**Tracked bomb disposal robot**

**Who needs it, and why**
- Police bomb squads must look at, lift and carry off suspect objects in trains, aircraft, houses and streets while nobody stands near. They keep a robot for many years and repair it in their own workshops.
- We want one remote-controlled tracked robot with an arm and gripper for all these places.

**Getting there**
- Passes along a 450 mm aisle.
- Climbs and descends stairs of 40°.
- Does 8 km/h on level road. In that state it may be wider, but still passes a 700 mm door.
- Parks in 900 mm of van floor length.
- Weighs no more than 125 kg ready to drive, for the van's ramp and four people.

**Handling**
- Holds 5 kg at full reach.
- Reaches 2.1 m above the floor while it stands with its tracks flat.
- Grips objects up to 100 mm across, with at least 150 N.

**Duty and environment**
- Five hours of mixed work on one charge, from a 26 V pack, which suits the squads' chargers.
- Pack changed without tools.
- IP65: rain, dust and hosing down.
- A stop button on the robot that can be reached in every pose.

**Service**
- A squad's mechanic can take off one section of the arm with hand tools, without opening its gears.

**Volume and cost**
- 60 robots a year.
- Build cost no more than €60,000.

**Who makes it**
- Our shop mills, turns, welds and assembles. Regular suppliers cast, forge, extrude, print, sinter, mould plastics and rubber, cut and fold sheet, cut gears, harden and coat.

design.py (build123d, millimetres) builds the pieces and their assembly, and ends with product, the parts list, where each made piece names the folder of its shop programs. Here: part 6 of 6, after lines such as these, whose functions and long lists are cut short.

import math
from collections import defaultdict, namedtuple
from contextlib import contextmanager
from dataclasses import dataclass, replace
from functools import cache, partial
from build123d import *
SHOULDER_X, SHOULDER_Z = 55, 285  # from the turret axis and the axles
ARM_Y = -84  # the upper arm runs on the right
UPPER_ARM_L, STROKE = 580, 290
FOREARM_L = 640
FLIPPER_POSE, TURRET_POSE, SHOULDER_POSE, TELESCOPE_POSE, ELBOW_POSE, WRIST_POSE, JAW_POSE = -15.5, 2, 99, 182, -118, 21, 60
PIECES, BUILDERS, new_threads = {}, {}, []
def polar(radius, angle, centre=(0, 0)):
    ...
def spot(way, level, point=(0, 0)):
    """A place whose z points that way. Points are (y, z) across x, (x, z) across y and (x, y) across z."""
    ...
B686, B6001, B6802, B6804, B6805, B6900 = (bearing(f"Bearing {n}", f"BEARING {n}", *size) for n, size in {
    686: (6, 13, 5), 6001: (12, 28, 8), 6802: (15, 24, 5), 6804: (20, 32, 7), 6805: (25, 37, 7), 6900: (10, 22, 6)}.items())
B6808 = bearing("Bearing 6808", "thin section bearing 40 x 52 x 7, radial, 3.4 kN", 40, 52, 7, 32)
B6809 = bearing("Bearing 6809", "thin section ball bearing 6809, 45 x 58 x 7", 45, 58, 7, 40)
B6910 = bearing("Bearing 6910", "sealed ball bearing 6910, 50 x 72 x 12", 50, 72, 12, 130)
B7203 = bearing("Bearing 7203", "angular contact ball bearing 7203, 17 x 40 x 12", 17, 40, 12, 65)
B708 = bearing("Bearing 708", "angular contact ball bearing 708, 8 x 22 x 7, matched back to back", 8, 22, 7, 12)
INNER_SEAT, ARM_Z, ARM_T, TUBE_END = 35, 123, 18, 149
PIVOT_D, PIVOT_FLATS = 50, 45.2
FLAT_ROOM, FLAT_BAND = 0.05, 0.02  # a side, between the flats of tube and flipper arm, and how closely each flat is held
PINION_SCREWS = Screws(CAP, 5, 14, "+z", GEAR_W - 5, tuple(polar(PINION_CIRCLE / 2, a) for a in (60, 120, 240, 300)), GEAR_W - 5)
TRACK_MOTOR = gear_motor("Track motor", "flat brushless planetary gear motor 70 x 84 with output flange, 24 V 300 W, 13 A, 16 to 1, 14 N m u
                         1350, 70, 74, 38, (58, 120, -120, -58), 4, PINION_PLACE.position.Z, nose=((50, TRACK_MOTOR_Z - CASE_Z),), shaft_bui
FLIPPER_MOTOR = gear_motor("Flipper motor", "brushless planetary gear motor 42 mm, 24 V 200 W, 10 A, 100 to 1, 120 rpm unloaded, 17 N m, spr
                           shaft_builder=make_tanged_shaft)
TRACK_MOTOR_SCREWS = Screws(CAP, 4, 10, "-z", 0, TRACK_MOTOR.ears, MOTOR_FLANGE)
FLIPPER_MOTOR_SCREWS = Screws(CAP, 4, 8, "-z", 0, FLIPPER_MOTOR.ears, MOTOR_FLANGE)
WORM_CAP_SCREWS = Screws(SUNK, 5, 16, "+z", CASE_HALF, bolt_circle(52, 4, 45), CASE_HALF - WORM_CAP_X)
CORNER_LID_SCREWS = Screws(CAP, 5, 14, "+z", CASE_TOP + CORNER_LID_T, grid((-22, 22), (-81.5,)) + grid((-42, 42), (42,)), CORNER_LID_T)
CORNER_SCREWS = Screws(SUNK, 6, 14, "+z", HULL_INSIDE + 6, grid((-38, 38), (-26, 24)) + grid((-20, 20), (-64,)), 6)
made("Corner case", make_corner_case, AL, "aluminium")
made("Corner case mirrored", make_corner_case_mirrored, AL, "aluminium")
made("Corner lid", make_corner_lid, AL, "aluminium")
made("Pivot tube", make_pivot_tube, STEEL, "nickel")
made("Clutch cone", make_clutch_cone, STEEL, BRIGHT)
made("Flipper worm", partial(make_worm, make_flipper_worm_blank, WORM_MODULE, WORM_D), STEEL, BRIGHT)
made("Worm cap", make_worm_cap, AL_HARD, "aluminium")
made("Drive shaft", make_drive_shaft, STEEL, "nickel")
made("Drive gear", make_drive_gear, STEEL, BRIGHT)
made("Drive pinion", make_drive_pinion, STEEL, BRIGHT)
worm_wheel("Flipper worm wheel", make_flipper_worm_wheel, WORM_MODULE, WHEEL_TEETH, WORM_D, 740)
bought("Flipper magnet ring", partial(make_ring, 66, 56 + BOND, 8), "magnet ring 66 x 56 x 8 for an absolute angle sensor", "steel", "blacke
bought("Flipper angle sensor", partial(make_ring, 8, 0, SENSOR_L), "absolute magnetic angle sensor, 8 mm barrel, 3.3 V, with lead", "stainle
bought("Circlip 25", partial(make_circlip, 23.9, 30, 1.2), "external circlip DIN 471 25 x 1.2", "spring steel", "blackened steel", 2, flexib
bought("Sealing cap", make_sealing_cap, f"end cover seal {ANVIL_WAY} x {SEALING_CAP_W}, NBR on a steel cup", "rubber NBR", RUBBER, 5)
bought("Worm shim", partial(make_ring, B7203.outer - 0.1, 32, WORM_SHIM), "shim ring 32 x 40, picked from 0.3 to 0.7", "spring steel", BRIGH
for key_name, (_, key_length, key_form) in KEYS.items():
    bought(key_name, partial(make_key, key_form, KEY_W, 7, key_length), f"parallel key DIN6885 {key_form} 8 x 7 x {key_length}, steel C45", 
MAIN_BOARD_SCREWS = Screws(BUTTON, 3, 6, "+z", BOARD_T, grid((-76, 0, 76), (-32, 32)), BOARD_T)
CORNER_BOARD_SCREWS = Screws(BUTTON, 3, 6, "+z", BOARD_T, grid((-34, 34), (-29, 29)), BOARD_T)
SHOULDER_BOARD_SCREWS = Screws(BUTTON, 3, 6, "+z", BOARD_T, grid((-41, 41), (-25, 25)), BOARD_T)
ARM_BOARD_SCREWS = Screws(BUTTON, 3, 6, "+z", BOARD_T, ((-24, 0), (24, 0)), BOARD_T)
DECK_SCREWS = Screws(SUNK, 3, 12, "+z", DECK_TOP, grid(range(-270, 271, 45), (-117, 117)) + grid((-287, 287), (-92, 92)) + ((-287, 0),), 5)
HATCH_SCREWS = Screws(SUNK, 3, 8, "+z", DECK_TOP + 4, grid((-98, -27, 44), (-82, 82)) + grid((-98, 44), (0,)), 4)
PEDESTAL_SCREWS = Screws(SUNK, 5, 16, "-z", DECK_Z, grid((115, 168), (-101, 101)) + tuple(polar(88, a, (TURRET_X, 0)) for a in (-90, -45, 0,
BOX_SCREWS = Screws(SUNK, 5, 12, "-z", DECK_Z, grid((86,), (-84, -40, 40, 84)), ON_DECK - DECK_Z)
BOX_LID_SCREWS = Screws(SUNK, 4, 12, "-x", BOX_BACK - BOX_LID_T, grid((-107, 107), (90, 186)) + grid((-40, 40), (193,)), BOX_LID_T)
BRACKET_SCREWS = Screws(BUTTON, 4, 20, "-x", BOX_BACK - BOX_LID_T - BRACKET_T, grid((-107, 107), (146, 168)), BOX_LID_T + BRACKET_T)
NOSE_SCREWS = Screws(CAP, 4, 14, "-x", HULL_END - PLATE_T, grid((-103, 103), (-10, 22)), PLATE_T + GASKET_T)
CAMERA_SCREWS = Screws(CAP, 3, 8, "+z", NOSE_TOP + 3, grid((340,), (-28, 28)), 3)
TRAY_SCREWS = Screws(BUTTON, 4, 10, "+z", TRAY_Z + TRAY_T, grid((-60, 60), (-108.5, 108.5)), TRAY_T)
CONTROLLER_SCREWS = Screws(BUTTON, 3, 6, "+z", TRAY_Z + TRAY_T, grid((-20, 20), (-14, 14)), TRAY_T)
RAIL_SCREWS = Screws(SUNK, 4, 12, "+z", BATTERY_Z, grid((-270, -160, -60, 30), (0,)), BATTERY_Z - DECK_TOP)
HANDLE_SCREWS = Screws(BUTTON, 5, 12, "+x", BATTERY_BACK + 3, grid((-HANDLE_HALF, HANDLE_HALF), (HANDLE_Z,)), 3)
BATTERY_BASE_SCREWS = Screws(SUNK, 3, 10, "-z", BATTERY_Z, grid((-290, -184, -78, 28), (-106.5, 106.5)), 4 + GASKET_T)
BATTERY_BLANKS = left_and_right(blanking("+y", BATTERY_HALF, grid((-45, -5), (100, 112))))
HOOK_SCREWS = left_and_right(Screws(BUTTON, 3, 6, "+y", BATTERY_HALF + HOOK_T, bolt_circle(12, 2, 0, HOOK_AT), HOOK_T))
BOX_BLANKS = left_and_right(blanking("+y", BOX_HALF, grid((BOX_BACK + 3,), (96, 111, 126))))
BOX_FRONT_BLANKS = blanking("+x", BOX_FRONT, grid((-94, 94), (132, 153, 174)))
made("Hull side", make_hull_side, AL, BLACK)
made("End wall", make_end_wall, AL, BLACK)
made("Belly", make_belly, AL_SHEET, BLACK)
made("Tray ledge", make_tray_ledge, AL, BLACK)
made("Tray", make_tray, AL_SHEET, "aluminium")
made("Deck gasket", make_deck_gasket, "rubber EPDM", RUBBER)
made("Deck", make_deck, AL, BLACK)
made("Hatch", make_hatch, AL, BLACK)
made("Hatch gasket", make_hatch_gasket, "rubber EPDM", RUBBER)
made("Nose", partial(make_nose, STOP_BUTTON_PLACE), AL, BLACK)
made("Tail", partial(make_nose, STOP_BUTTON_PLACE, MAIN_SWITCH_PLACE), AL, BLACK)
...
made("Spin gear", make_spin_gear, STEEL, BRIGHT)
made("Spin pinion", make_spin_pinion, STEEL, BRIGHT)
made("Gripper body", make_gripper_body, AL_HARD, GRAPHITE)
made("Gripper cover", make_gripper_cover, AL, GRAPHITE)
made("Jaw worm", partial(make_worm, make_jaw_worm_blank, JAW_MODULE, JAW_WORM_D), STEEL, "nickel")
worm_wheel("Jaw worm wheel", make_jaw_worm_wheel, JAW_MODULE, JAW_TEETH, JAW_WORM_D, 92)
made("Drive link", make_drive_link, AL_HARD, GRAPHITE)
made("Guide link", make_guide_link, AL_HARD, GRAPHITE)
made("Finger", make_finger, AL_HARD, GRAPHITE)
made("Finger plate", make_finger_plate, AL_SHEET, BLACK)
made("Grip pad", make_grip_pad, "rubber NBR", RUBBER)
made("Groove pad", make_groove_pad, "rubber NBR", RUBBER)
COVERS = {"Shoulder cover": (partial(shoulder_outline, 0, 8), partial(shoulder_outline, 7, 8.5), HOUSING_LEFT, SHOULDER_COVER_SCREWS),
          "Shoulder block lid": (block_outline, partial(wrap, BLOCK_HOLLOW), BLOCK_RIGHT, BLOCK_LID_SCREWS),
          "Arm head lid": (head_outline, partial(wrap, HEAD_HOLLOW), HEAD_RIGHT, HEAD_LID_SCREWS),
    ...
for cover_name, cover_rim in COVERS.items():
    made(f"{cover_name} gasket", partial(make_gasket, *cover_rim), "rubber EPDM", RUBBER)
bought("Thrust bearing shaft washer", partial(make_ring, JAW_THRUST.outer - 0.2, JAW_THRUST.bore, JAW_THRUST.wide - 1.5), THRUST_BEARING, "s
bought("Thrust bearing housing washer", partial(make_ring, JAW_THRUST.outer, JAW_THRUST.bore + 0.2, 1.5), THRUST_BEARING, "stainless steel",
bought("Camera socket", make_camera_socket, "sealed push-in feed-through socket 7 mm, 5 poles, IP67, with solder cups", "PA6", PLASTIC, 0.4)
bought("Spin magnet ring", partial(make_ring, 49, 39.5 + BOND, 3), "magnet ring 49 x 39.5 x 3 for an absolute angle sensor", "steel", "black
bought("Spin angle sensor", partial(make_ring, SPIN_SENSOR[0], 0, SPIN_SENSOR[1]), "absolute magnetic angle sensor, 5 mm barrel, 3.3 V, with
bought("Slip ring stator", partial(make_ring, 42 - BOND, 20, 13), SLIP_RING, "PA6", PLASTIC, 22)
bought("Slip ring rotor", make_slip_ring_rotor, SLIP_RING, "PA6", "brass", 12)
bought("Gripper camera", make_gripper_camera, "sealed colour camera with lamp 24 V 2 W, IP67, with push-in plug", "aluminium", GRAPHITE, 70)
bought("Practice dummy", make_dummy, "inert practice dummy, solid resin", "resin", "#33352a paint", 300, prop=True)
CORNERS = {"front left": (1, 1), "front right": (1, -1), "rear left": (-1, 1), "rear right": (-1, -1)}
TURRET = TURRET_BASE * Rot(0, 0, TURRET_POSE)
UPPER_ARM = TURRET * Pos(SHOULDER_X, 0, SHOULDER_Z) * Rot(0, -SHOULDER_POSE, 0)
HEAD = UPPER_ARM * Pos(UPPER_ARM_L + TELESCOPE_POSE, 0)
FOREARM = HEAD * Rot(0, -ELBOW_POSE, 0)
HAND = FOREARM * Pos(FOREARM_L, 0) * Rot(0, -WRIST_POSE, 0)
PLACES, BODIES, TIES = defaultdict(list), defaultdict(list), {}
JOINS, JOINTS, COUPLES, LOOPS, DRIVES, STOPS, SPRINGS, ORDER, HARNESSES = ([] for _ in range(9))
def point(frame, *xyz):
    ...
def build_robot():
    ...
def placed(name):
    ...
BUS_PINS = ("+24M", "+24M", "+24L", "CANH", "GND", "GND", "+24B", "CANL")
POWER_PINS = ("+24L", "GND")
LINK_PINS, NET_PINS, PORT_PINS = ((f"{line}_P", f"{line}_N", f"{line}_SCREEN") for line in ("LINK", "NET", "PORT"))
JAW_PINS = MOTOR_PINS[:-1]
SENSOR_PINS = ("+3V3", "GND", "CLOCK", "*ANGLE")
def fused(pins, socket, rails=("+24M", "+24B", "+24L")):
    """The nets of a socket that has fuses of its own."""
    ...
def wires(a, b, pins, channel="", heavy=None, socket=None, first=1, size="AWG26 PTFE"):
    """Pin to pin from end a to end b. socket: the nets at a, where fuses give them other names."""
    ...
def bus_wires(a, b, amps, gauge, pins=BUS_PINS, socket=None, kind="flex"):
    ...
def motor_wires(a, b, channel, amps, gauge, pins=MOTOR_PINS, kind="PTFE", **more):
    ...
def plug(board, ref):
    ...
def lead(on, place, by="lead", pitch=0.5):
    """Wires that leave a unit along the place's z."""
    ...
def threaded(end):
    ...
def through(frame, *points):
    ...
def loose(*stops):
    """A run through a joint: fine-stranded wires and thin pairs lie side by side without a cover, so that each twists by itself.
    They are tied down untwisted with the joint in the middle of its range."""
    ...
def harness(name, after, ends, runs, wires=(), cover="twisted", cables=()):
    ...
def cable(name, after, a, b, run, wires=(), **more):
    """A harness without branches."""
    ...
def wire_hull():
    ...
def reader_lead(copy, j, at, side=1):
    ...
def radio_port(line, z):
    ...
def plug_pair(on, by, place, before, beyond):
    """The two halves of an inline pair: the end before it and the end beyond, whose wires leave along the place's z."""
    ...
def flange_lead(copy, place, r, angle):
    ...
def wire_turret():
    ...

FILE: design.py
def wire_arm():
    shoulder, elbow, wrist, hand = (partial(plug, board) for board in ("Shoulder board-1", "Arm board-2", "Arm board-3", "Hand board-1"))
    onward = fused(BUS_PINS, "J2", ["+24M"])
    coil_in, coil_out = plug_pair("Shoulder block-1", "Micro-Fit 2x4", UPPER_ARM * spot("+x", 0, (-102, -40)), "Upper arm.coil", "Coil.bus")
    block_in, block_out = plug_pair("Shoulder block-1", "PicoBlade 3", UPPER_ARM * spot("+x", 0, (-88, -44)), "Upper arm.video", "Coil.video")
    elbow_in, elbow_out = plug_pair("Elbow block-1", "PicoBlade 3", FOREARM * spot("+x", 72, (38.5, -42.3)), "Elbow bus.video", "Forearm bus.back")
    wrist_in, wrist_out = plug_pair("Forearm end-1", "PicoBlade 3", FOREARM * spot("-x", 445, (-34, -29.5)), "Forearm bus.front", "Wrist.video")
    harness("Coil", "@telescope drive", {"bus": coil_out, "video": block_out, "gland": lead("Foot gland-1", UPPER_ARM * spot("-x", BLOCK_TOP, COIL_AT))},
            [["bus", 95, "gland"], ["video", 100, *through(UPPER_ARM, (34, -106, -14)), "gland"]], bus_wires("bus", "gland", 9, 20) + wires("gland", "video", NET_PINS, first=9), cover=None)
    harness("Upper arm", "@telescope drive",
            {"bus": threaded(shoulder("J2")), "drive": threaded(shoulder("J4")), "radio": radio_port("NET", 319), "coil": coil_in, "video": block_in,
             "motor": lead("Telescope motor case-1", UPPER_ARM * spot("-x", TELESCOPE_MOTOR_PLACE.position.X - TELESCOPE_MOTOR.length, (ARM_Y - 10, -6)))},
            [["bus", 65, *through(TURRET, (-28, -2, 254)), "shoulder"], ["drive", 50, "shoulder"], ["radio", 120, *through(TURRET, (-66, 18, 306), (-48, 2, 286), (-28, -6, 278)), "shoulder"],
             loose("shoulder", 350, *through(TURRET, (-8, 62, 279), (22, 88, 282), (SHOULDER_X, 57, SHOULDER_Z)), *through(UPPER_ARM, (0, -63, 0), (-10, -88, 18), (-2, -94, 40)), "block"),
             ["block", 135, *through(UPPER_ARM, (42, -100, 26), (20, -108, 24), (-30, -104, 24)), "heel", 58, "coil"], ["heel", 75, "video"],
             ["block", 120, *through(UPPER_ARM, (44, -104, 16), (30, -110, -4), (-2, -108, -14)), "motor"]],
            bus_wires("bus", "coil", 9, 20, socket=fused(BUS_PINS, "J2", ["+24M", "+24L"])) + motor_wires("drive", "motor", "B", 2.5, 24, kind="flex") + wires("radio", "video", NET_PINS))
    # The elbow's wires swing out to the lid and come down the whole axis, so that 160 mm share the 135 degrees each way
    harness("Elbow bus", f"Magnet ring {SIZE_25.tube}-3", {"gland": lead("Head gland-1", HEAD * spot("+x", HEAD_FLOOR, COIL_AT)), "bus": threaded(elbow("J1")), "video": threaded(elbow_in)},
            [loose("gland", 300, *through(HEAD, (-28, -110, 11), (-8, -112, 3), (0, -95, 0), (0, -61, 0)), *through(FOREARM, (0, 47, 0), (-4, 61, -16), (6, 48, -34)), "elbow"),
             ["elbow", 70, *through(FOREARM, (42, 48, -24), (46, 62, -22)), "bus"], ["elbow", 42, "video"]],
            bus_wires("gland", "bus", 9, 20) + wires("gland", "video", NET_PINS, first=9))
    cable("Elbow motor", "Arm board-2", elbow("J3"), flange_lead("Elbow motor case-1", FOREARM * ELBOW_MOTOR_PLACE, 16, 45), [60, *through(FOREARM, (70, 58, 1))], motor_wires("a", "b", "A", 3.8, 22))
    cable("Elbow angle", "Arm board-2", elbow("J5"), reader_lead("Angle reader 25-2", SIZE_25, FOREARM * ELBOW_JOINT, -1),
          [120, *through(FOREARM, (54, 50, -18), (28, 42, -24), (-4, 38, -33))], wires("a", "b", SENSOR_PINS, "A"))
    cable("Roll motor", "@roll", threaded(elbow("J4")), lead("Roll motor case-1", FOREARM * Pos(105.5, *ROLL_MOTOR_AT) * Rot(ROLL_LEAD_ANGLE, 0, 0) * spot("+y", ROLL_DRIVE.motor.d / 2)),
          [70, *through(FOREARM, (96, 57, -13), (106, 36, -18))], motor_wires("a", "b", "B", 1.7, 24))
    cable("Roll angle", "@roll", threaded(elbow("J6")), reader_lead("Angle reader 17-1", SIZE_17, FOREARM * ROLL_JOINT),
          [110, *through(FOREARM, (88, 48, 4), (100, 28, 6), (116, 18, 4), (131, 20, 10))], wires("a", "b", SENSOR_PINS, "B"))
    harness("Forearm bus", "@wrist", {"a": threaded(elbow("J2")), "b": threaded(wrist("J1")), "back": threaded(elbow_out), "front": threaded(wrist_in)},
            [["a", 65, *through(FOREARM, (101, 62, -22)), "roll"], ["back", 85, *through(FOREARM, (104, 42, -34), (106, 54, -14)), "roll"],
             loose("roll", 405, *through(FOREARM, (101, 14, -2), (121, 0, 0), (TUBE_START, 0, 0), (TUBE_STOP, -4, 6)), "forearm"),
             ["forearm", 110, *through(FOREARM, (462, -20, 8), (440, -20, 0)), "b"], ["forearm", 105, *through(FOREARM, (470, -26, 14), (472, -34, -18)), "front"]],
            bus_wires("a", "b", 3.5, 24, socket=onward) + wires("back", "front", NET_PINS))
    cable("Wrist motor", "Roll motor case-2", threaded(wrist("J4")), lead("Roll motor case-2", FOREARM * WRIST_MOTOR_PLACE * spot("-x", 0.5 - WRIST_DRIVE.motor.d / 2, (0, -56))), [45], motor_wires("a", "b", "B", 1.7, 24))
    x, z = WRIST_CABLE_WAY
    stator = lambda at, by="lead": lead("Slip ring stator-1", HAND * spot("-x", SLIP_RING_X, at), by)
    harness("Wrist", "Slip ring stator-1", {"bus": threaded(wrist("J2")), "angle": threaded(wrist("J6")), "video": threaded(wrist_out), "hand": threaded(hand("J1")), "ring": threaded(stator((-16, -3), "JST SH 3")),
                                           "reader": reader_lead("Angle reader 17-2", SIZE_17, FOREARM * WRIST_JOINT)},
            [["bus", 95, *through(FOREARM, (448, -4, 4), (452, -22, -18)), "end"], ["angle", 85, *through(FOREARM, (446, -8, -22)), "end"], ["video", 100, *through(FOREARM, (418, -24, -22), (440, -16, -27)), "end"],
             ["end", 180, *through(FOREARM, (x - 4, -2, z - 2), (x, SIDE_Y, z), (x + 24, 74, z - 5)), "wrist"], ["wrist", 95, *through(FOREARM, (636, 64, -25), (654, 58, -17)), "reader"],
             loose("wrist", 225, *through(FOREARM, (622, 86, -12), (FOREARM_L, 73, 0)), *through(HAND, (0, -9, 0), (4, -28, 6), (20, -30, 18)), "hand tie"),
             ["hand tie", 65, *through(HAND, (-22, -35, 24)), "hand"], ["hand tie", 95, *through(HAND, (-12, -32, 10), (10, -28, -8)), "ring"]],
            bus_wires("bus", "hand", 1.8, 26, socket=onward) + wires("angle", "reader", SENSOR_PINS, "B") + wires("video", "ring", NET_PINS))
    cable("Spin motor", "@spin drive", threaded(hand("J2")), lead("Spin motor case-1", HAND * spot("-x", SPIN_FLOOR - SPIN_MOTOR.length, (-30, -25))),
          [55, *through(HAND, (-32, -35, -21))], motor_wires("a", "b", "A", 0.9, 26))
    cable("Spin angle", "Spin angle sensor-1", hand("J4"), lead("Spin angle sensor-1", HAND * spot("-x", SPIN_MAGNET_X - 0.5 - SPIN_SENSOR[1], SPIN_SENSOR_AT)),
          [125, *through(HAND, (25, -26, 6), (-32, -35, -3))], wires("a", "b", SENSOR_PINS, "A"))
    through_ring = JAW_PINS + POWER_PINS
    cable("Slip ring", "Slip ring stator-1", hand("J3"), stator((-14, 9)), [112, *through(HAND, (5, -24, 20), (-32, -33, 20))], motor_wires("a", "b", "B", 0.9, 26, through_ring, socket=fused(through_ring, "J3")))
    # The rotor's leads reach 60 mm out of the shaft, where they are plugged into the motor and soldered to the camera's socket. They then go back in, and lie round the motor.
    rotor = lambda z: lead("Slip ring rotor-1", HAND * spot("+x", SPIN_SHAFT_X + 0.5, (0, z)))
    round_motor = lambda r, start, *levels: through(HAND, *[(x, *polar(r, start + 45 * k)) for k, x in enumerate(levels, 1)])
    cable("Jaw motor", "@gripper roll", rotor(14), lead("Jaw motor case-1", HAND * spot("-x", JAW_MOTOR_X + JAW_MOTOR.tail[-1][1], (0, 12.5)), "JST SH 7"),
          [120, *round_motor(14, 90, 58, 58, 59, 60, 61, 62, 64)], motor_wires("a", "b", "B", 0.9, 28, JAW_PINS), cover=None)
    cable("Gripper camera", "@gripper roll", rotor(-14.5), lead("Camera socket-1", HAND * Pos(GRIPPER_X, *CAMERA_WIRES_AT) * Rot(0, -48, 0) * Rot(0, 0, 90), "solder", 1),
          [125, *through(HAND, (68, 0, -15.2)), *round_motor(15.2, -90, 77, 80, 82, 84, 86, 88, 91), *through(HAND, (99, 0, -15.2), (105, 0, -15.2))],
          wires("a", "b", POWER_PINS + NET_PINS, size="AWG28 PTFE"), cover=None)


def wire_robot():
    wire_hull()
    wire_turret()
    wire_arm()


if __name__ == "__main__":
    build_robot()
    wire_robot()
    assembly = Compound(children=[
        *placed("Belly"),  # Belly
        *placed("End wall"),  # End wall
        *placed("Hull side"),  # Hull side
        *placed("Tray ledge"),  # Tray ledge
        *placed("Drain plug"),  # Drain plug
        *placed("Nose"),  # Nose
        *placed("Drive lamp"),  # Drive lamp
        *placed("Panel nut M26"),  # Panel nut M26
        *placed("Stop button"),  # Stop button
        *placed("Panel nut M16"),  # Panel nut M16
        *placed("Drive camera"),  # Drive camera
        *placed("Cap screw M3x8"),  # Cap screw M3x8
        *placed("Nose gasket"),  # Nose gasket

        *placed("Cap screw M4x14"),  # Cap screw M4x14
        *placed("Tail"),  # Tail
        *placed("Main switch"),  # Main switch
        *placed("Corner case"),  # Corner case
        *placed("Bearing 7203 inner ring"),  # Bearing 7203 inner ring
        *placed("Bearing 7203 outer ring"),  # Bearing 7203 outer ring
        *placed("Pivot tube"),  # Pivot tube
        *placed("Flipper magnet ring"),  # Flipper magnet ring
        *placed("Flipper worm wheel"),  # Flipper worm wheel
        *placed("Clutch cone"),  # Clutch cone
        *placed("Disc spring 68"),  # Disc spring 68
        *placed("Lock nut M50"),  # Lock nut M50
        *placed("Bearing 6809 inner ring"),  # Bearing 6809 inner ring
        *placed("Bearing 6809 outer ring"),  # Bearing 6809 outer ring
        *placed("Bearing 6910 inner ring"),  # Bearing 6910 inner ring
        *placed("Bearing 6910 outer ring"),  # Bearing 6910 outer ring
        *placed("Flipper worm"),  # Flipper worm
        *placed("Sealing cap"),  # Sealing cap
        *placed("Worm shim"),  # Worm shim
        *placed("Worm cap"),  # Worm cap
        *placed("Countersunk screw M5x16"),  # Countersunk screw M5x16
        *placed("Flipper motor case"),  # Flipper motor case
        *placed("Flipper motor shaft"),  # Flipper motor shaft
        *placed("Cap screw M4x8"),  # Cap screw M4x8
        *placed("Corner lid"),  # Corner lid
        *placed("Cap screw M5x14"),  # Cap screw M5x14
        *placed("Screw seal"),  # Screw seal
        *placed("Corner seal"),  # Corner seal
        *placed("Lip seal 50"),  # Lip seal 50
        *placed("Flipper angle sensor"),  # Flipper angle sensor
        *placed("Track motor case"),  # Track motor case
        *placed("Track motor shaft"),  # Track motor shaft
        *placed("Cap screw M4x10"),  # Cap screw M4x10
        *placed("Dowel 4x12"),  # Dowel 4x12
        *placed("Drive pinion"),  # Drive pinion
        *placed("Countersunk screw M6x14"),  # Countersunk screw M6x14
        *placed("Tie mount"),  # Tie mount
        *placed("Corner case mirrored"),  # Corner case mirrored
        *placed("Bearing 6805 inner ring"),  # Bearing 6805 inner ring
        *placed("Bearing 6805 outer ring"),  # Bearing 6805 outer ring
        *placed("Drive shaft"),  # Drive shaft
        *placed("Lip seal 28"),  # Lip seal 28
        *placed("Gear key"),  # Gear key
        *placed("Sprocket key"),  # Sprocket key
        *placed("Drive gear"),  # Drive gear
        *placed("Circlip 25"),  # Circlip 25
        *placed("Tray"),  # Tray
        *placed("Standoff"),  # Standoff
        *placed("Controller"),  # Controller
        *placed("Button screw M3x6"),  # Button screw M3x6
        *placed("Main board"),  # Main board
        *placed("Corner board"),  # Corner board
        *placed("Button screw M4x10"),  # Button screw M4x10
        *placed("Deck gasket"),  # Deck gasket
        *placed("Pedestal"),  # Pedestal
        *placed("Turret flange"),  # Turret flange
        *placed("Cap screw M3x6"),  # Cap screw M3x6
        *placed("Turret hub"),  # Turret hub
        *placed("Crossed roller 90 inner ring"),  # Crossed roller 90 inner ring
        *placed("Crossed roller 90 outer ring"),  # Crossed roller 90 outer ring
        *placed("Hub nut 32"),  # Hub nut 32
        *placed("Clutch lining 25"),  # Clutch lining 25
        *placed("Clutch shaft 25"),  # Clutch shaft 25
        *placed("Clutch seal 25"),  # Clutch seal 25
        *placed("Pressure plate 25"),  # Pressure plate 25
        *placed("Disc spring 50"),  # Disc spring 50
        *placed("Lock nut M25"),  # Lock nut M25
        *placed("Tube seal 15"),  # Tube seal 15
        *placed("Flexspline 25"),  # Flexspline 25
        *placed("Cap screw M6x12"),  # Cap screw M6x12
        *placed("Turret bearing ring"),  # Turret bearing ring
        *placed("Lip seal 97"),  # Lip seal 97
        *placed("Countersunk screw M3x10"),  # Countersunk screw M3x10
        *placed("Circular spline 25"),  # Circular spline 25
        *placed("Input cap 25"),  # Input cap 25
        *placed("Snap ring 32"),  # Snap ring 32
        *placed("Bearing 6804 inner ring"),  # Bearing 6804 inner ring
        *placed("Bearing 6804 outer ring"),  # Bearing 6804 outer ring
        *placed("Input shaft 25"),  # Input shaft 25
        *placed("Tube bush 15"),  # Tube bush 15
        *placed("Wave generator 25"),  # Wave generator 25
        *placed("Snap ring 20"),  # Snap ring 20
        *placed("Pulley 48"),  # Pulley 48
        *placed("Cap screw M4x20"),  # Cap screw M4x20
        *placed("Turret motor case"),  # Turret motor case
        *placed("Turret motor shaft"),  # Turret motor shaft
        *placed("Pulley 16"),  # Pulley 16
        *placed("Belt 270"),  # Belt 270
        *placed("Angle reader 25"),  # Angle reader 25
        *placed("Turret neck"),  # Turret neck
        *placed("Cap screw M4x12"),  # Cap screw M4x12
        *placed("Cable tube 25"),  # Cable tube 25
        *placed("Magnet ring 15"),  # Magnet ring 15
        *placed("Arm board"),  # Arm board
        *placed("Pedestal gasket"),  # Pedestal gasket
        *placed("Deck"),  # Deck
        *placed("Box foot gasket"),  # Box foot gasket
        *placed("Power box"),  # Power box
        *placed("Countersunk screw M5x12"),  # Countersunk screw M5x12
        *placed("Countersunk screw M3x12"),  # Countersunk screw M3x12
        *placed("Power box gasket"),  # Power box gasket
        *placed("Power box lid"),  # Power box lid
        *placed("Battery socket"),  # Battery socket
        *placed("Panel nut M24"),  # Panel nut M24
        *placed("Countersunk screw M4x12"),  # Countersunk screw M4x12
        *placed("Magazine bracket"),  # Magazine bracket
        *placed("Button screw M4x20"),  # Button screw M4x20
        *placed("Hatch gasket"),  # Hatch gasket
        *placed("Hatch"),  # Hatch
        *placed("Countersunk screw M3x8"),  # Countersunk screw M3x8
        *placed("Rail gasket"),  # Rail gasket
        *placed("Battery rail"),  # Battery rail
        *placed("Latch rail"),  # Latch rail
        *placed("Battery case"),  # Battery case
        *placed("Battery hook"),  # Battery hook
        *placed("Battery buffer"),  # Battery buffer
        *placed("Battery handle"),  # Battery handle
        *placed("Button screw M5x12"),  # Button screw M5x12
        *placed("Battery plug"),  # Battery plug
        *placed("Battery gasket"),  # Battery gasket
        *placed("Battery module"),  # Battery module
        *placed("Battery base"),  # Battery base
        *placed("Battery stud"),  # Battery stud
        *placed("Battery latch"),  # Battery latch
        *placed("Flipper arm"),  # Flipper arm
        *placed("Lock nut M45"),  # Lock nut M45
        *placed("Sprocket"),  # Sprocket
        *placed("Dowel 8x24"),  # Dowel 8x24
        *placed("Flipper frame"),  # Flipper frame
        *placed("Lower rail"),  # Lower rail
        *placed("Cap screw M5x20"),  # Cap screw M5x20
        *placed("Upper rail"),  # Upper rail
        *placed("Bearing 6001 inner ring"),  # Bearing 6001 inner ring
        *placed("Bearing 6001 outer ring"),  # Bearing 6001 outer ring
        *placed("Idler axle"),  # Idler axle
        *placed("Idler spacer"),  # Idler spacer
        *placed("Idler disc"),  # Idler disc
        *placed("Idler tyre"),  # Idler tyre
        *placed("Button screw M6x12"),  # Button screw M6x12
        *placed("Tension slider"),  # Tension slider
        *placed("Recoil screw"),  # Recoil screw
        *placed("Tension spring"),  # Tension spring
        *placed("Knob pin"),  # Knob pin
        *placed("Washer M6"),  # Washer M6
        *placed("Button screw M6x10"),  # Button screw M6x10
        *placed("Guide plate"),  # Guide plate
        *placed("Guide washer"),  # Guide washer
        *placed("Button screw M4x12"),  # Button screw M4x12
        *placed("Track chain"),  # Track chain
        *placed("Cleat"),  # Cleat
        *placed("Wheel hub"),  # Wheel hub
        *placed("Rim half"),  # Rim half
        *placed("Tyre"),  # Tyre
        *placed("Tyre valve"),  # Tyre valve
        *placed("Cap screw M5x16"),  # Cap screw M5x16
        *placed("Retainer plate"),  # Retainer plate
        *placed("Wedge lock washer"),  # Wedge lock washer
        *placed("Wheel retainer"),  # Wheel retainer
        *placed("Shoulder housing"),  # Shoulder housing
        *placed("Output hub 32"),  # Output hub 32
        *placed("Clutch lining 32"),  # Clutch lining 32
        *placed("Clutch shaft 32"),  # Clutch shaft 32
        *placed("Clutch seal 32"),  # Clutch seal 32
        *placed("Pressure plate 32"),  # Pressure plate 32
        *placed("Disc spring 63"),  # Disc spring 63
        *placed("Lock nut M30"),  # Lock nut M30
        *placed("Flexspline 32"),  # Flexspline 32
        *placed("Cap screw M8x16"),  # Cap screw M8x16
        *placed("Bearing ring 32"),  # Bearing ring 32
        *placed("Circular spline 32"),  # Circular spline 32
        *placed("Input cap 32"),  # Input cap 32
        *placed("Input shaft 32"),  # Input shaft 32
        *placed("Wave generator 32"),  # Wave generator 32
        *placed("Cap screw M5x25"),  # Cap screw M5x25
        *placed("Shoulder motor case"),  # Shoulder motor case
        *placed("Shoulder motor shaft"),  # Shoulder motor shaft
        *placed("Pulley 15"),  # Pulley 15
        *placed("Belt 300"),  # Belt 300
        *placed("Angle reader 32"),  # Angle reader 32
        *placed("Shoulder board"),  # Shoulder board
        *placed("Radio"),  # Radio
        *placed("Button screw M3x10"),  # Button screw M3x10
        *placed("Shoulder fender"),  # Shoulder fender
        *placed("Aerial"),  # Aerial
        *placed("Panel nut M12"),  # Panel nut M12
        *placed("GPS aerial"),  # GPS aerial
        *placed("Accessory port"),  # Accessory port
        *placed("Camera shoe"),  # Camera shoe
        *placed("Shoulder block"),  # Shoulder block
        *placed("Cable tube 32"),  # Cable tube 32
        *placed("Arm foot"),  # Arm foot
        *placed("Bearing 708 inner ring"),  # Bearing 708 inner ring
        *placed("Bearing 708 outer ring"),  # Bearing 708 outer ring
        *placed("Thrust plate"),  # Thrust plate
        *placed("Ball screw"),  # Ball screw
        *placed("Ball nut"),  # Ball nut
        *placed("Lock nut M8"),  # Lock nut M8
        *placed("Coupling"),  # Coupling
        *placed("Telescope motor case"),  # Telescope motor case
        *placed("Telescope motor shaft"),  # Telescope motor shaft
        *placed("Push tube"),  # Push tube
        *placed("Foot gland"),  # Foot gland
        *placed("Coiled cable"),  # Coiled cable
        *placed("Cable carrier"),  # Cable carrier
        *placed("Head gland"),  # Head gland
        *placed("Inner tube"),  # Inner tube
        *placed("Foot washer"),  # Foot washer
        *placed("Cap screw M6x25"),  # Cap screw M6x25
        *placed("Wiper"),  # Wiper
        *placed("Inner pad"),  # Inner pad
        *placed("Countersunk screw M3x6"),  # Countersunk screw M3x6
        *placed("Outer tube"),  # Outer tube
        *placed("Outer pad"),  # Outer pad
        *placed("Pad insert"),  # Pad insert
        *placed("Tube guard"),  # Tube guard
        *placed("Arm head"),  # Arm head
        *placed("Cap screw M3x10"),  # Cap screw M3x10
        *placed("Lock nut M20"),  # Lock nut M20
        *placed("Elbow block"),  # Elbow block
        *placed("Output hub 25"),  # Output hub 25
        *placed("Crossed roller 70 inner ring"),  # Crossed roller 70 inner ring
        *placed("Crossed roller 70 outer ring"),  # Crossed roller 70 outer ring
        *placed("Hub nut 25"),  # Hub nut 25
        *placed("Bearing ring 25"),  # Bearing ring 25
        *placed("Lip seal 77"),  # Lip seal 77
        *placed("Elbow motor case"),  # Elbow motor case
        *placed("Elbow motor shaft"),  # Elbow motor shaft
        *placed("Belt 249"),  # Belt 249
        *placed("Roll neck"),  # Roll neck
        *placed("Output hub 17"),  # Output hub 17
        *placed("Crossed roller 40 inner ring"),  # Crossed roller 40 inner ring
        *placed("Crossed roller 40 outer ring"),  # Crossed roller 40 outer ring
        *placed("Hub nut 17"),  # Hub nut 17
        *placed("Clutch lining 17"),  # Clutch lining 17
        *placed("Clutch shaft 17"),  # Clutch shaft 17
        *placed("Clutch seal 17"),  # Clutch seal 17
        *placed("Pressure plate 17"),  # Pressure plate 17
        *placed("Disc spring 32"),  # Disc spring 32
        *placed("Lock nut M15"),  # Lock nut M15
        *placed("Tube seal 9"),  # Tube seal 9
        *placed("Flexspline 17"),  # Flexspline 17
        *placed("Bearing ring 17"),  # Bearing ring 17
        *placed("Lip seal 47"),  # Lip seal 47
        *placed("Circular spline 17"),  # Circular spline 17
        *placed("Input cap 17"),  # Input cap 17
        *placed("Snap ring 24"),  # Snap ring 24
        *placed("Bearing 6802 inner ring"),  # Bearing 6802 inner ring
        *placed("Bearing 6802 outer ring"),  # Bearing 6802 outer ring
        *placed("Input shaft 17"),  # Input shaft 17
        *placed("Tube bush 9"),  # Tube bush 9
        *placed("Wave generator 17"),  # Wave generator 17
        *placed("Snap ring 15"),  # Snap ring 15
        *placed("Pulley 30"),  # Pulley 30
        *placed("Cap screw M3x16"),  # Cap screw M3x16
        *placed("Roll motor case"),  # Roll motor case
        *placed("Roll motor shaft"),  # Roll motor shaft
        *placed("Pulley 14"),  # Pulley 14
        *placed("Belt 123"),  # Belt 123
        *placed("Angle reader 17"),  # Angle reader 17
        *placed("Forearm collar"),  # Forearm collar
        *placed("Cap screw M3x12"),  # Cap screw M3x12
        *placed("Cable tube 17"),  # Cable tube 17
        *placed("Magnet ring 9"),  # Magnet ring 9
        *placed("Forearm tube"),  # Forearm tube
        *placed("Forearm end"),  # Forearm end
        *placed("Wrist housing"),  # Wrist housing
        *placed("Belt 366"),  # Belt 366
        *placed("Wrist block"),  # Wrist block
        *placed("Hand board"),  # Hand board
        *placed("Spin motor case"),  # Spin motor case
        *placed("Spin motor shaft"),  # Spin motor shaft
        *placed("Spin pinion"),  # Spin pinion
        *placed("Dowel 3x14"),  # Dowel 3x14
        *placed("Spin angle sensor"),  # Spin angle sensor
        *placed("Slip ring stator"),  # Slip ring stator
        *placed("Slip ring rotor"),  # Slip ring rotor
        *placed("Wrist front"),  # Wrist front
        *placed("Bearing 6808 inner ring"),  # Bearing 6808 inner ring
        *placed("Bearing 6808 outer ring"),  # Bearing 6808 outer ring
        *placed("Lip seal 44"),  # Lip seal 44
        *placed("Spin shaft"),  # Spin shaft
        *placed("Spin gear"),  # Spin gear
        *placed("Spin magnet ring"),  # Spin magnet ring
        *placed("Jaw motor case"),  # Jaw motor case
        *placed("Jaw motor shaft"),  # Jaw motor shaft
        *placed("Gripper body"),  # Gripper body
        *placed("Camera socket"),  # Camera socket
        *placed("Bearing 686 inner ring"),  # Bearing 686 inner ring
        *placed("Bearing 686 outer ring"),  # Bearing 686 outer ring
        *placed("Thrust bearing shaft washer"),  # Thrust bearing shaft washer
        *placed("Thrust bearing housing washer"),  # Thrust bearing housing washer
        *placed("Jaw worm"),  # Jaw worm
        *placed("Lip seal 13"),  # Lip seal 13
        *placed("Bearing 6900 inner ring"),  # Bearing 6900 inner ring
        *placed("Bearing 6900 outer ring"),  # Bearing 6900 outer ring
        *placed("Drive link"),  # Drive link
        *placed("Jaw worm wheel"),  # Jaw worm wheel
        *placed("Dowel 4x20"),  # Dowel 4x20
        *placed("Dowel 6x32"),  # Dowel 6x32
        *placed("Guide link"),  # Guide link
        *placed("Dowel 4x32"),  # Dowel 4x32
        *placed("Finger"),  # Finger
        *placed("Grip pad"),  # Grip pad
        *placed("Groove pad"),  # Groove pad
        *placed("Finger plate"),  # Finger plate
        *placed("Dowel 4x24"),  # Dowel 4x24
        *placed("Gripper cover"),  # Gripper cover
        *placed("Gripper camera"),  # Gripper camera
        *placed("Shoulder cover gasket"),  # Shoulder cover gasket
        *placed("Shoulder cover"),  # Shoulder cover
        *placed("Vent"),  # Vent
        *placed("Shoulder block lid gasket"),  # Shoulder block lid gasket
        *placed("Shoulder block lid"),  # Shoulder block lid
        *placed("Button screw M3x8"),  # Button screw M3x8
        *placed("Arm head lid gasket"),  # Arm head lid gasket
        *placed("Arm head lid"),  # Arm head lid
        *placed("Elbow cover gasket"),  # Elbow cover gasket
        *placed("Elbow cover"),  # Elbow cover
        *placed("Forearm end lid gasket"),  # Forearm end lid gasket
        *placed("Forearm end lid"),  # Forearm end lid
        *placed("Wrist lid gasket"),  # Wrist lid gasket
        *placed("Wrist lid"),  # Wrist lid
        *placed("Wrist block lid gasket"),  # Wrist block lid gasket
        *placed("Wrist block lid"),  # Wrist block lid
        *placed("Practice dummy"),  # Practice dummy
    ])

    FLIPPERS, TRACKS = ([f"{corner} {what}" for corner in CORNERS] for what in ("flipper", "track"))
    product = {
        "name": "Tracked bomb disposal robot",
        "yearly": 60,
        "pieces": {name: PIECES[name] for name in PLACES},
        "bodies": BODIES,
        "joins": JOINS,
        "joints": JOINTS,
        "couples": COUPLES,
        "loops": LOOPS,
        "drives": DRIVES,
        "stops": [{"joint": "telescope", "at": -TELESCOPE_POSE, "between": ["Arm head-1", "Inner pad-1"]},
                  {"joint": "telescope", "at": STROKE - TELESCOPE_POSE, "between": ["Outer pad-1", "Inner pad-1"]}, *STOPS],
        # The coiled cable stretches like a spring, but drives nothing. Its cores carry the arm's bus on through the two glands, on which the harnesses end
        "springs": [{"copy": "Coiled cable-1", "from": ["upper arm", point(UPPER_ARM, COIL_START, *SCREW_AT)], "to": ["arm head", point(UPPER_ARM, COIL_END, *SCREW_AT)]}, *SPRINGS],
        "tools": [{"on": "Gripper body-1", "at": point(HAND, DUMMY_X, 0, 0), "payload_kg": 5}],
        "order": ORDER,
        "tolerances": {name: {"features": [{"at": [0, side * (PIVOT_FLATS / 2 + room), ARM_Z + ARM_T / 2], "place": FLAT_BAND} for side in (1, -1)]}
                       for name, room in (("Pivot tube", 0), ("Flipper arm", FLAT_ROOM))},

        # Supply: the 26 V 40 Ah pack (60 A fuse) feeds the main board with 60 A without end and 120 A for ten seconds. The tracks take 52 A rated and 108 at peak; the controller shares out the rest.
        #   +24L, slow 5 A fuse and main switch (2.3 A): 1 A fuses to the controller and the radio (0.4 each), and a slow 3 A to the arm (1.2). Each board's 3.3 V converter feeds its encoders and sensors.
        #     Every other branch has a self-resetting fuse of its own: 0.5 A for nose, tail, accessory port and the arm beyond the shoulder, 0.3 A for the stop loop, 0.2 A for each corner, the turret and the gripper camera.
        #   +24M, through the 70 A contactor: 25 A fuses to the corners (23 A), 5 A to the turret (3.8), 20 A to the arm (18), on from the shoulder 10 A (9), on from elbow and wrist 5 A (3.5).
        #   +24B, through a relay of its own, 2 A fuses: the brakes (0.2 A each) and the enable of every bridge.
        #   The two stop buttons, in series, and the watchdog cut both coils, so the bridges let go and the brakes close. What the motors then feed back goes through a diode into the pack.
        # Corner board-1 to 4 (50 A bridges): track motor (13 A) and flipper motor (10 A), each with brake and encoder, by their harnesses; the flipper's sensor by the angle harness.
        # Shoulder board: shoulder (6.5 A, 50 A bridges) and telescope (2.5 A, 8 A bridge). Arm board-1 to 3 (8 A bridges): turret; elbow and roll; wrist.
        #   Motor, brake and encoder come by the motor harness, the sensor behind the clutch by the angle harness.
        # Hand board (8 A bridges): spin motor, brake, encoder and angle sensor; jaw motor, its encoder and the gripper camera through the slip ring.
        # Every bridge reports its current. The CAN bus ends in 120 ohms on the main board and on the hand board.
        "harnesses": HARNESSES,
        "show": [{"move": {**dict.fromkeys(TRACKS, 180), "turret": 25, "shoulder": -40, "elbow": 15, "wrist": 20, "telescope": -120, FLIPPERS[3]: 60}, "seconds": 1.3},
                 {"move": {"jaws": 20, FLIPPERS[3]: 0}, "seconds": 0.6},
                 {"move": {"jaws": 0, FLIPPERS[2]: 60}, "seconds": 0.6},
                 {"move": {"turret": -30, "shoulder": -10, "elbow": 60, "wrist": -40, "telescope": 100, "roll": 45, "spin": 180, FLIPPERS[2]: 0}, "seconds": 1.4},
                 {"move": dict.fromkeys(["turret", "shoulder", "elbow", "wrist", "telescope", "roll", "spin", *TRACKS], 0), "seconds": 1.2},
                 *({"move": {flipper: angle}, "seconds": 0.4} for flipper in FLIPPERS[:2] for angle in (40, 0))],
        "spec": {"grams": 96900, "volts": 26, "ip": 65, "run_hours": 5},
    }
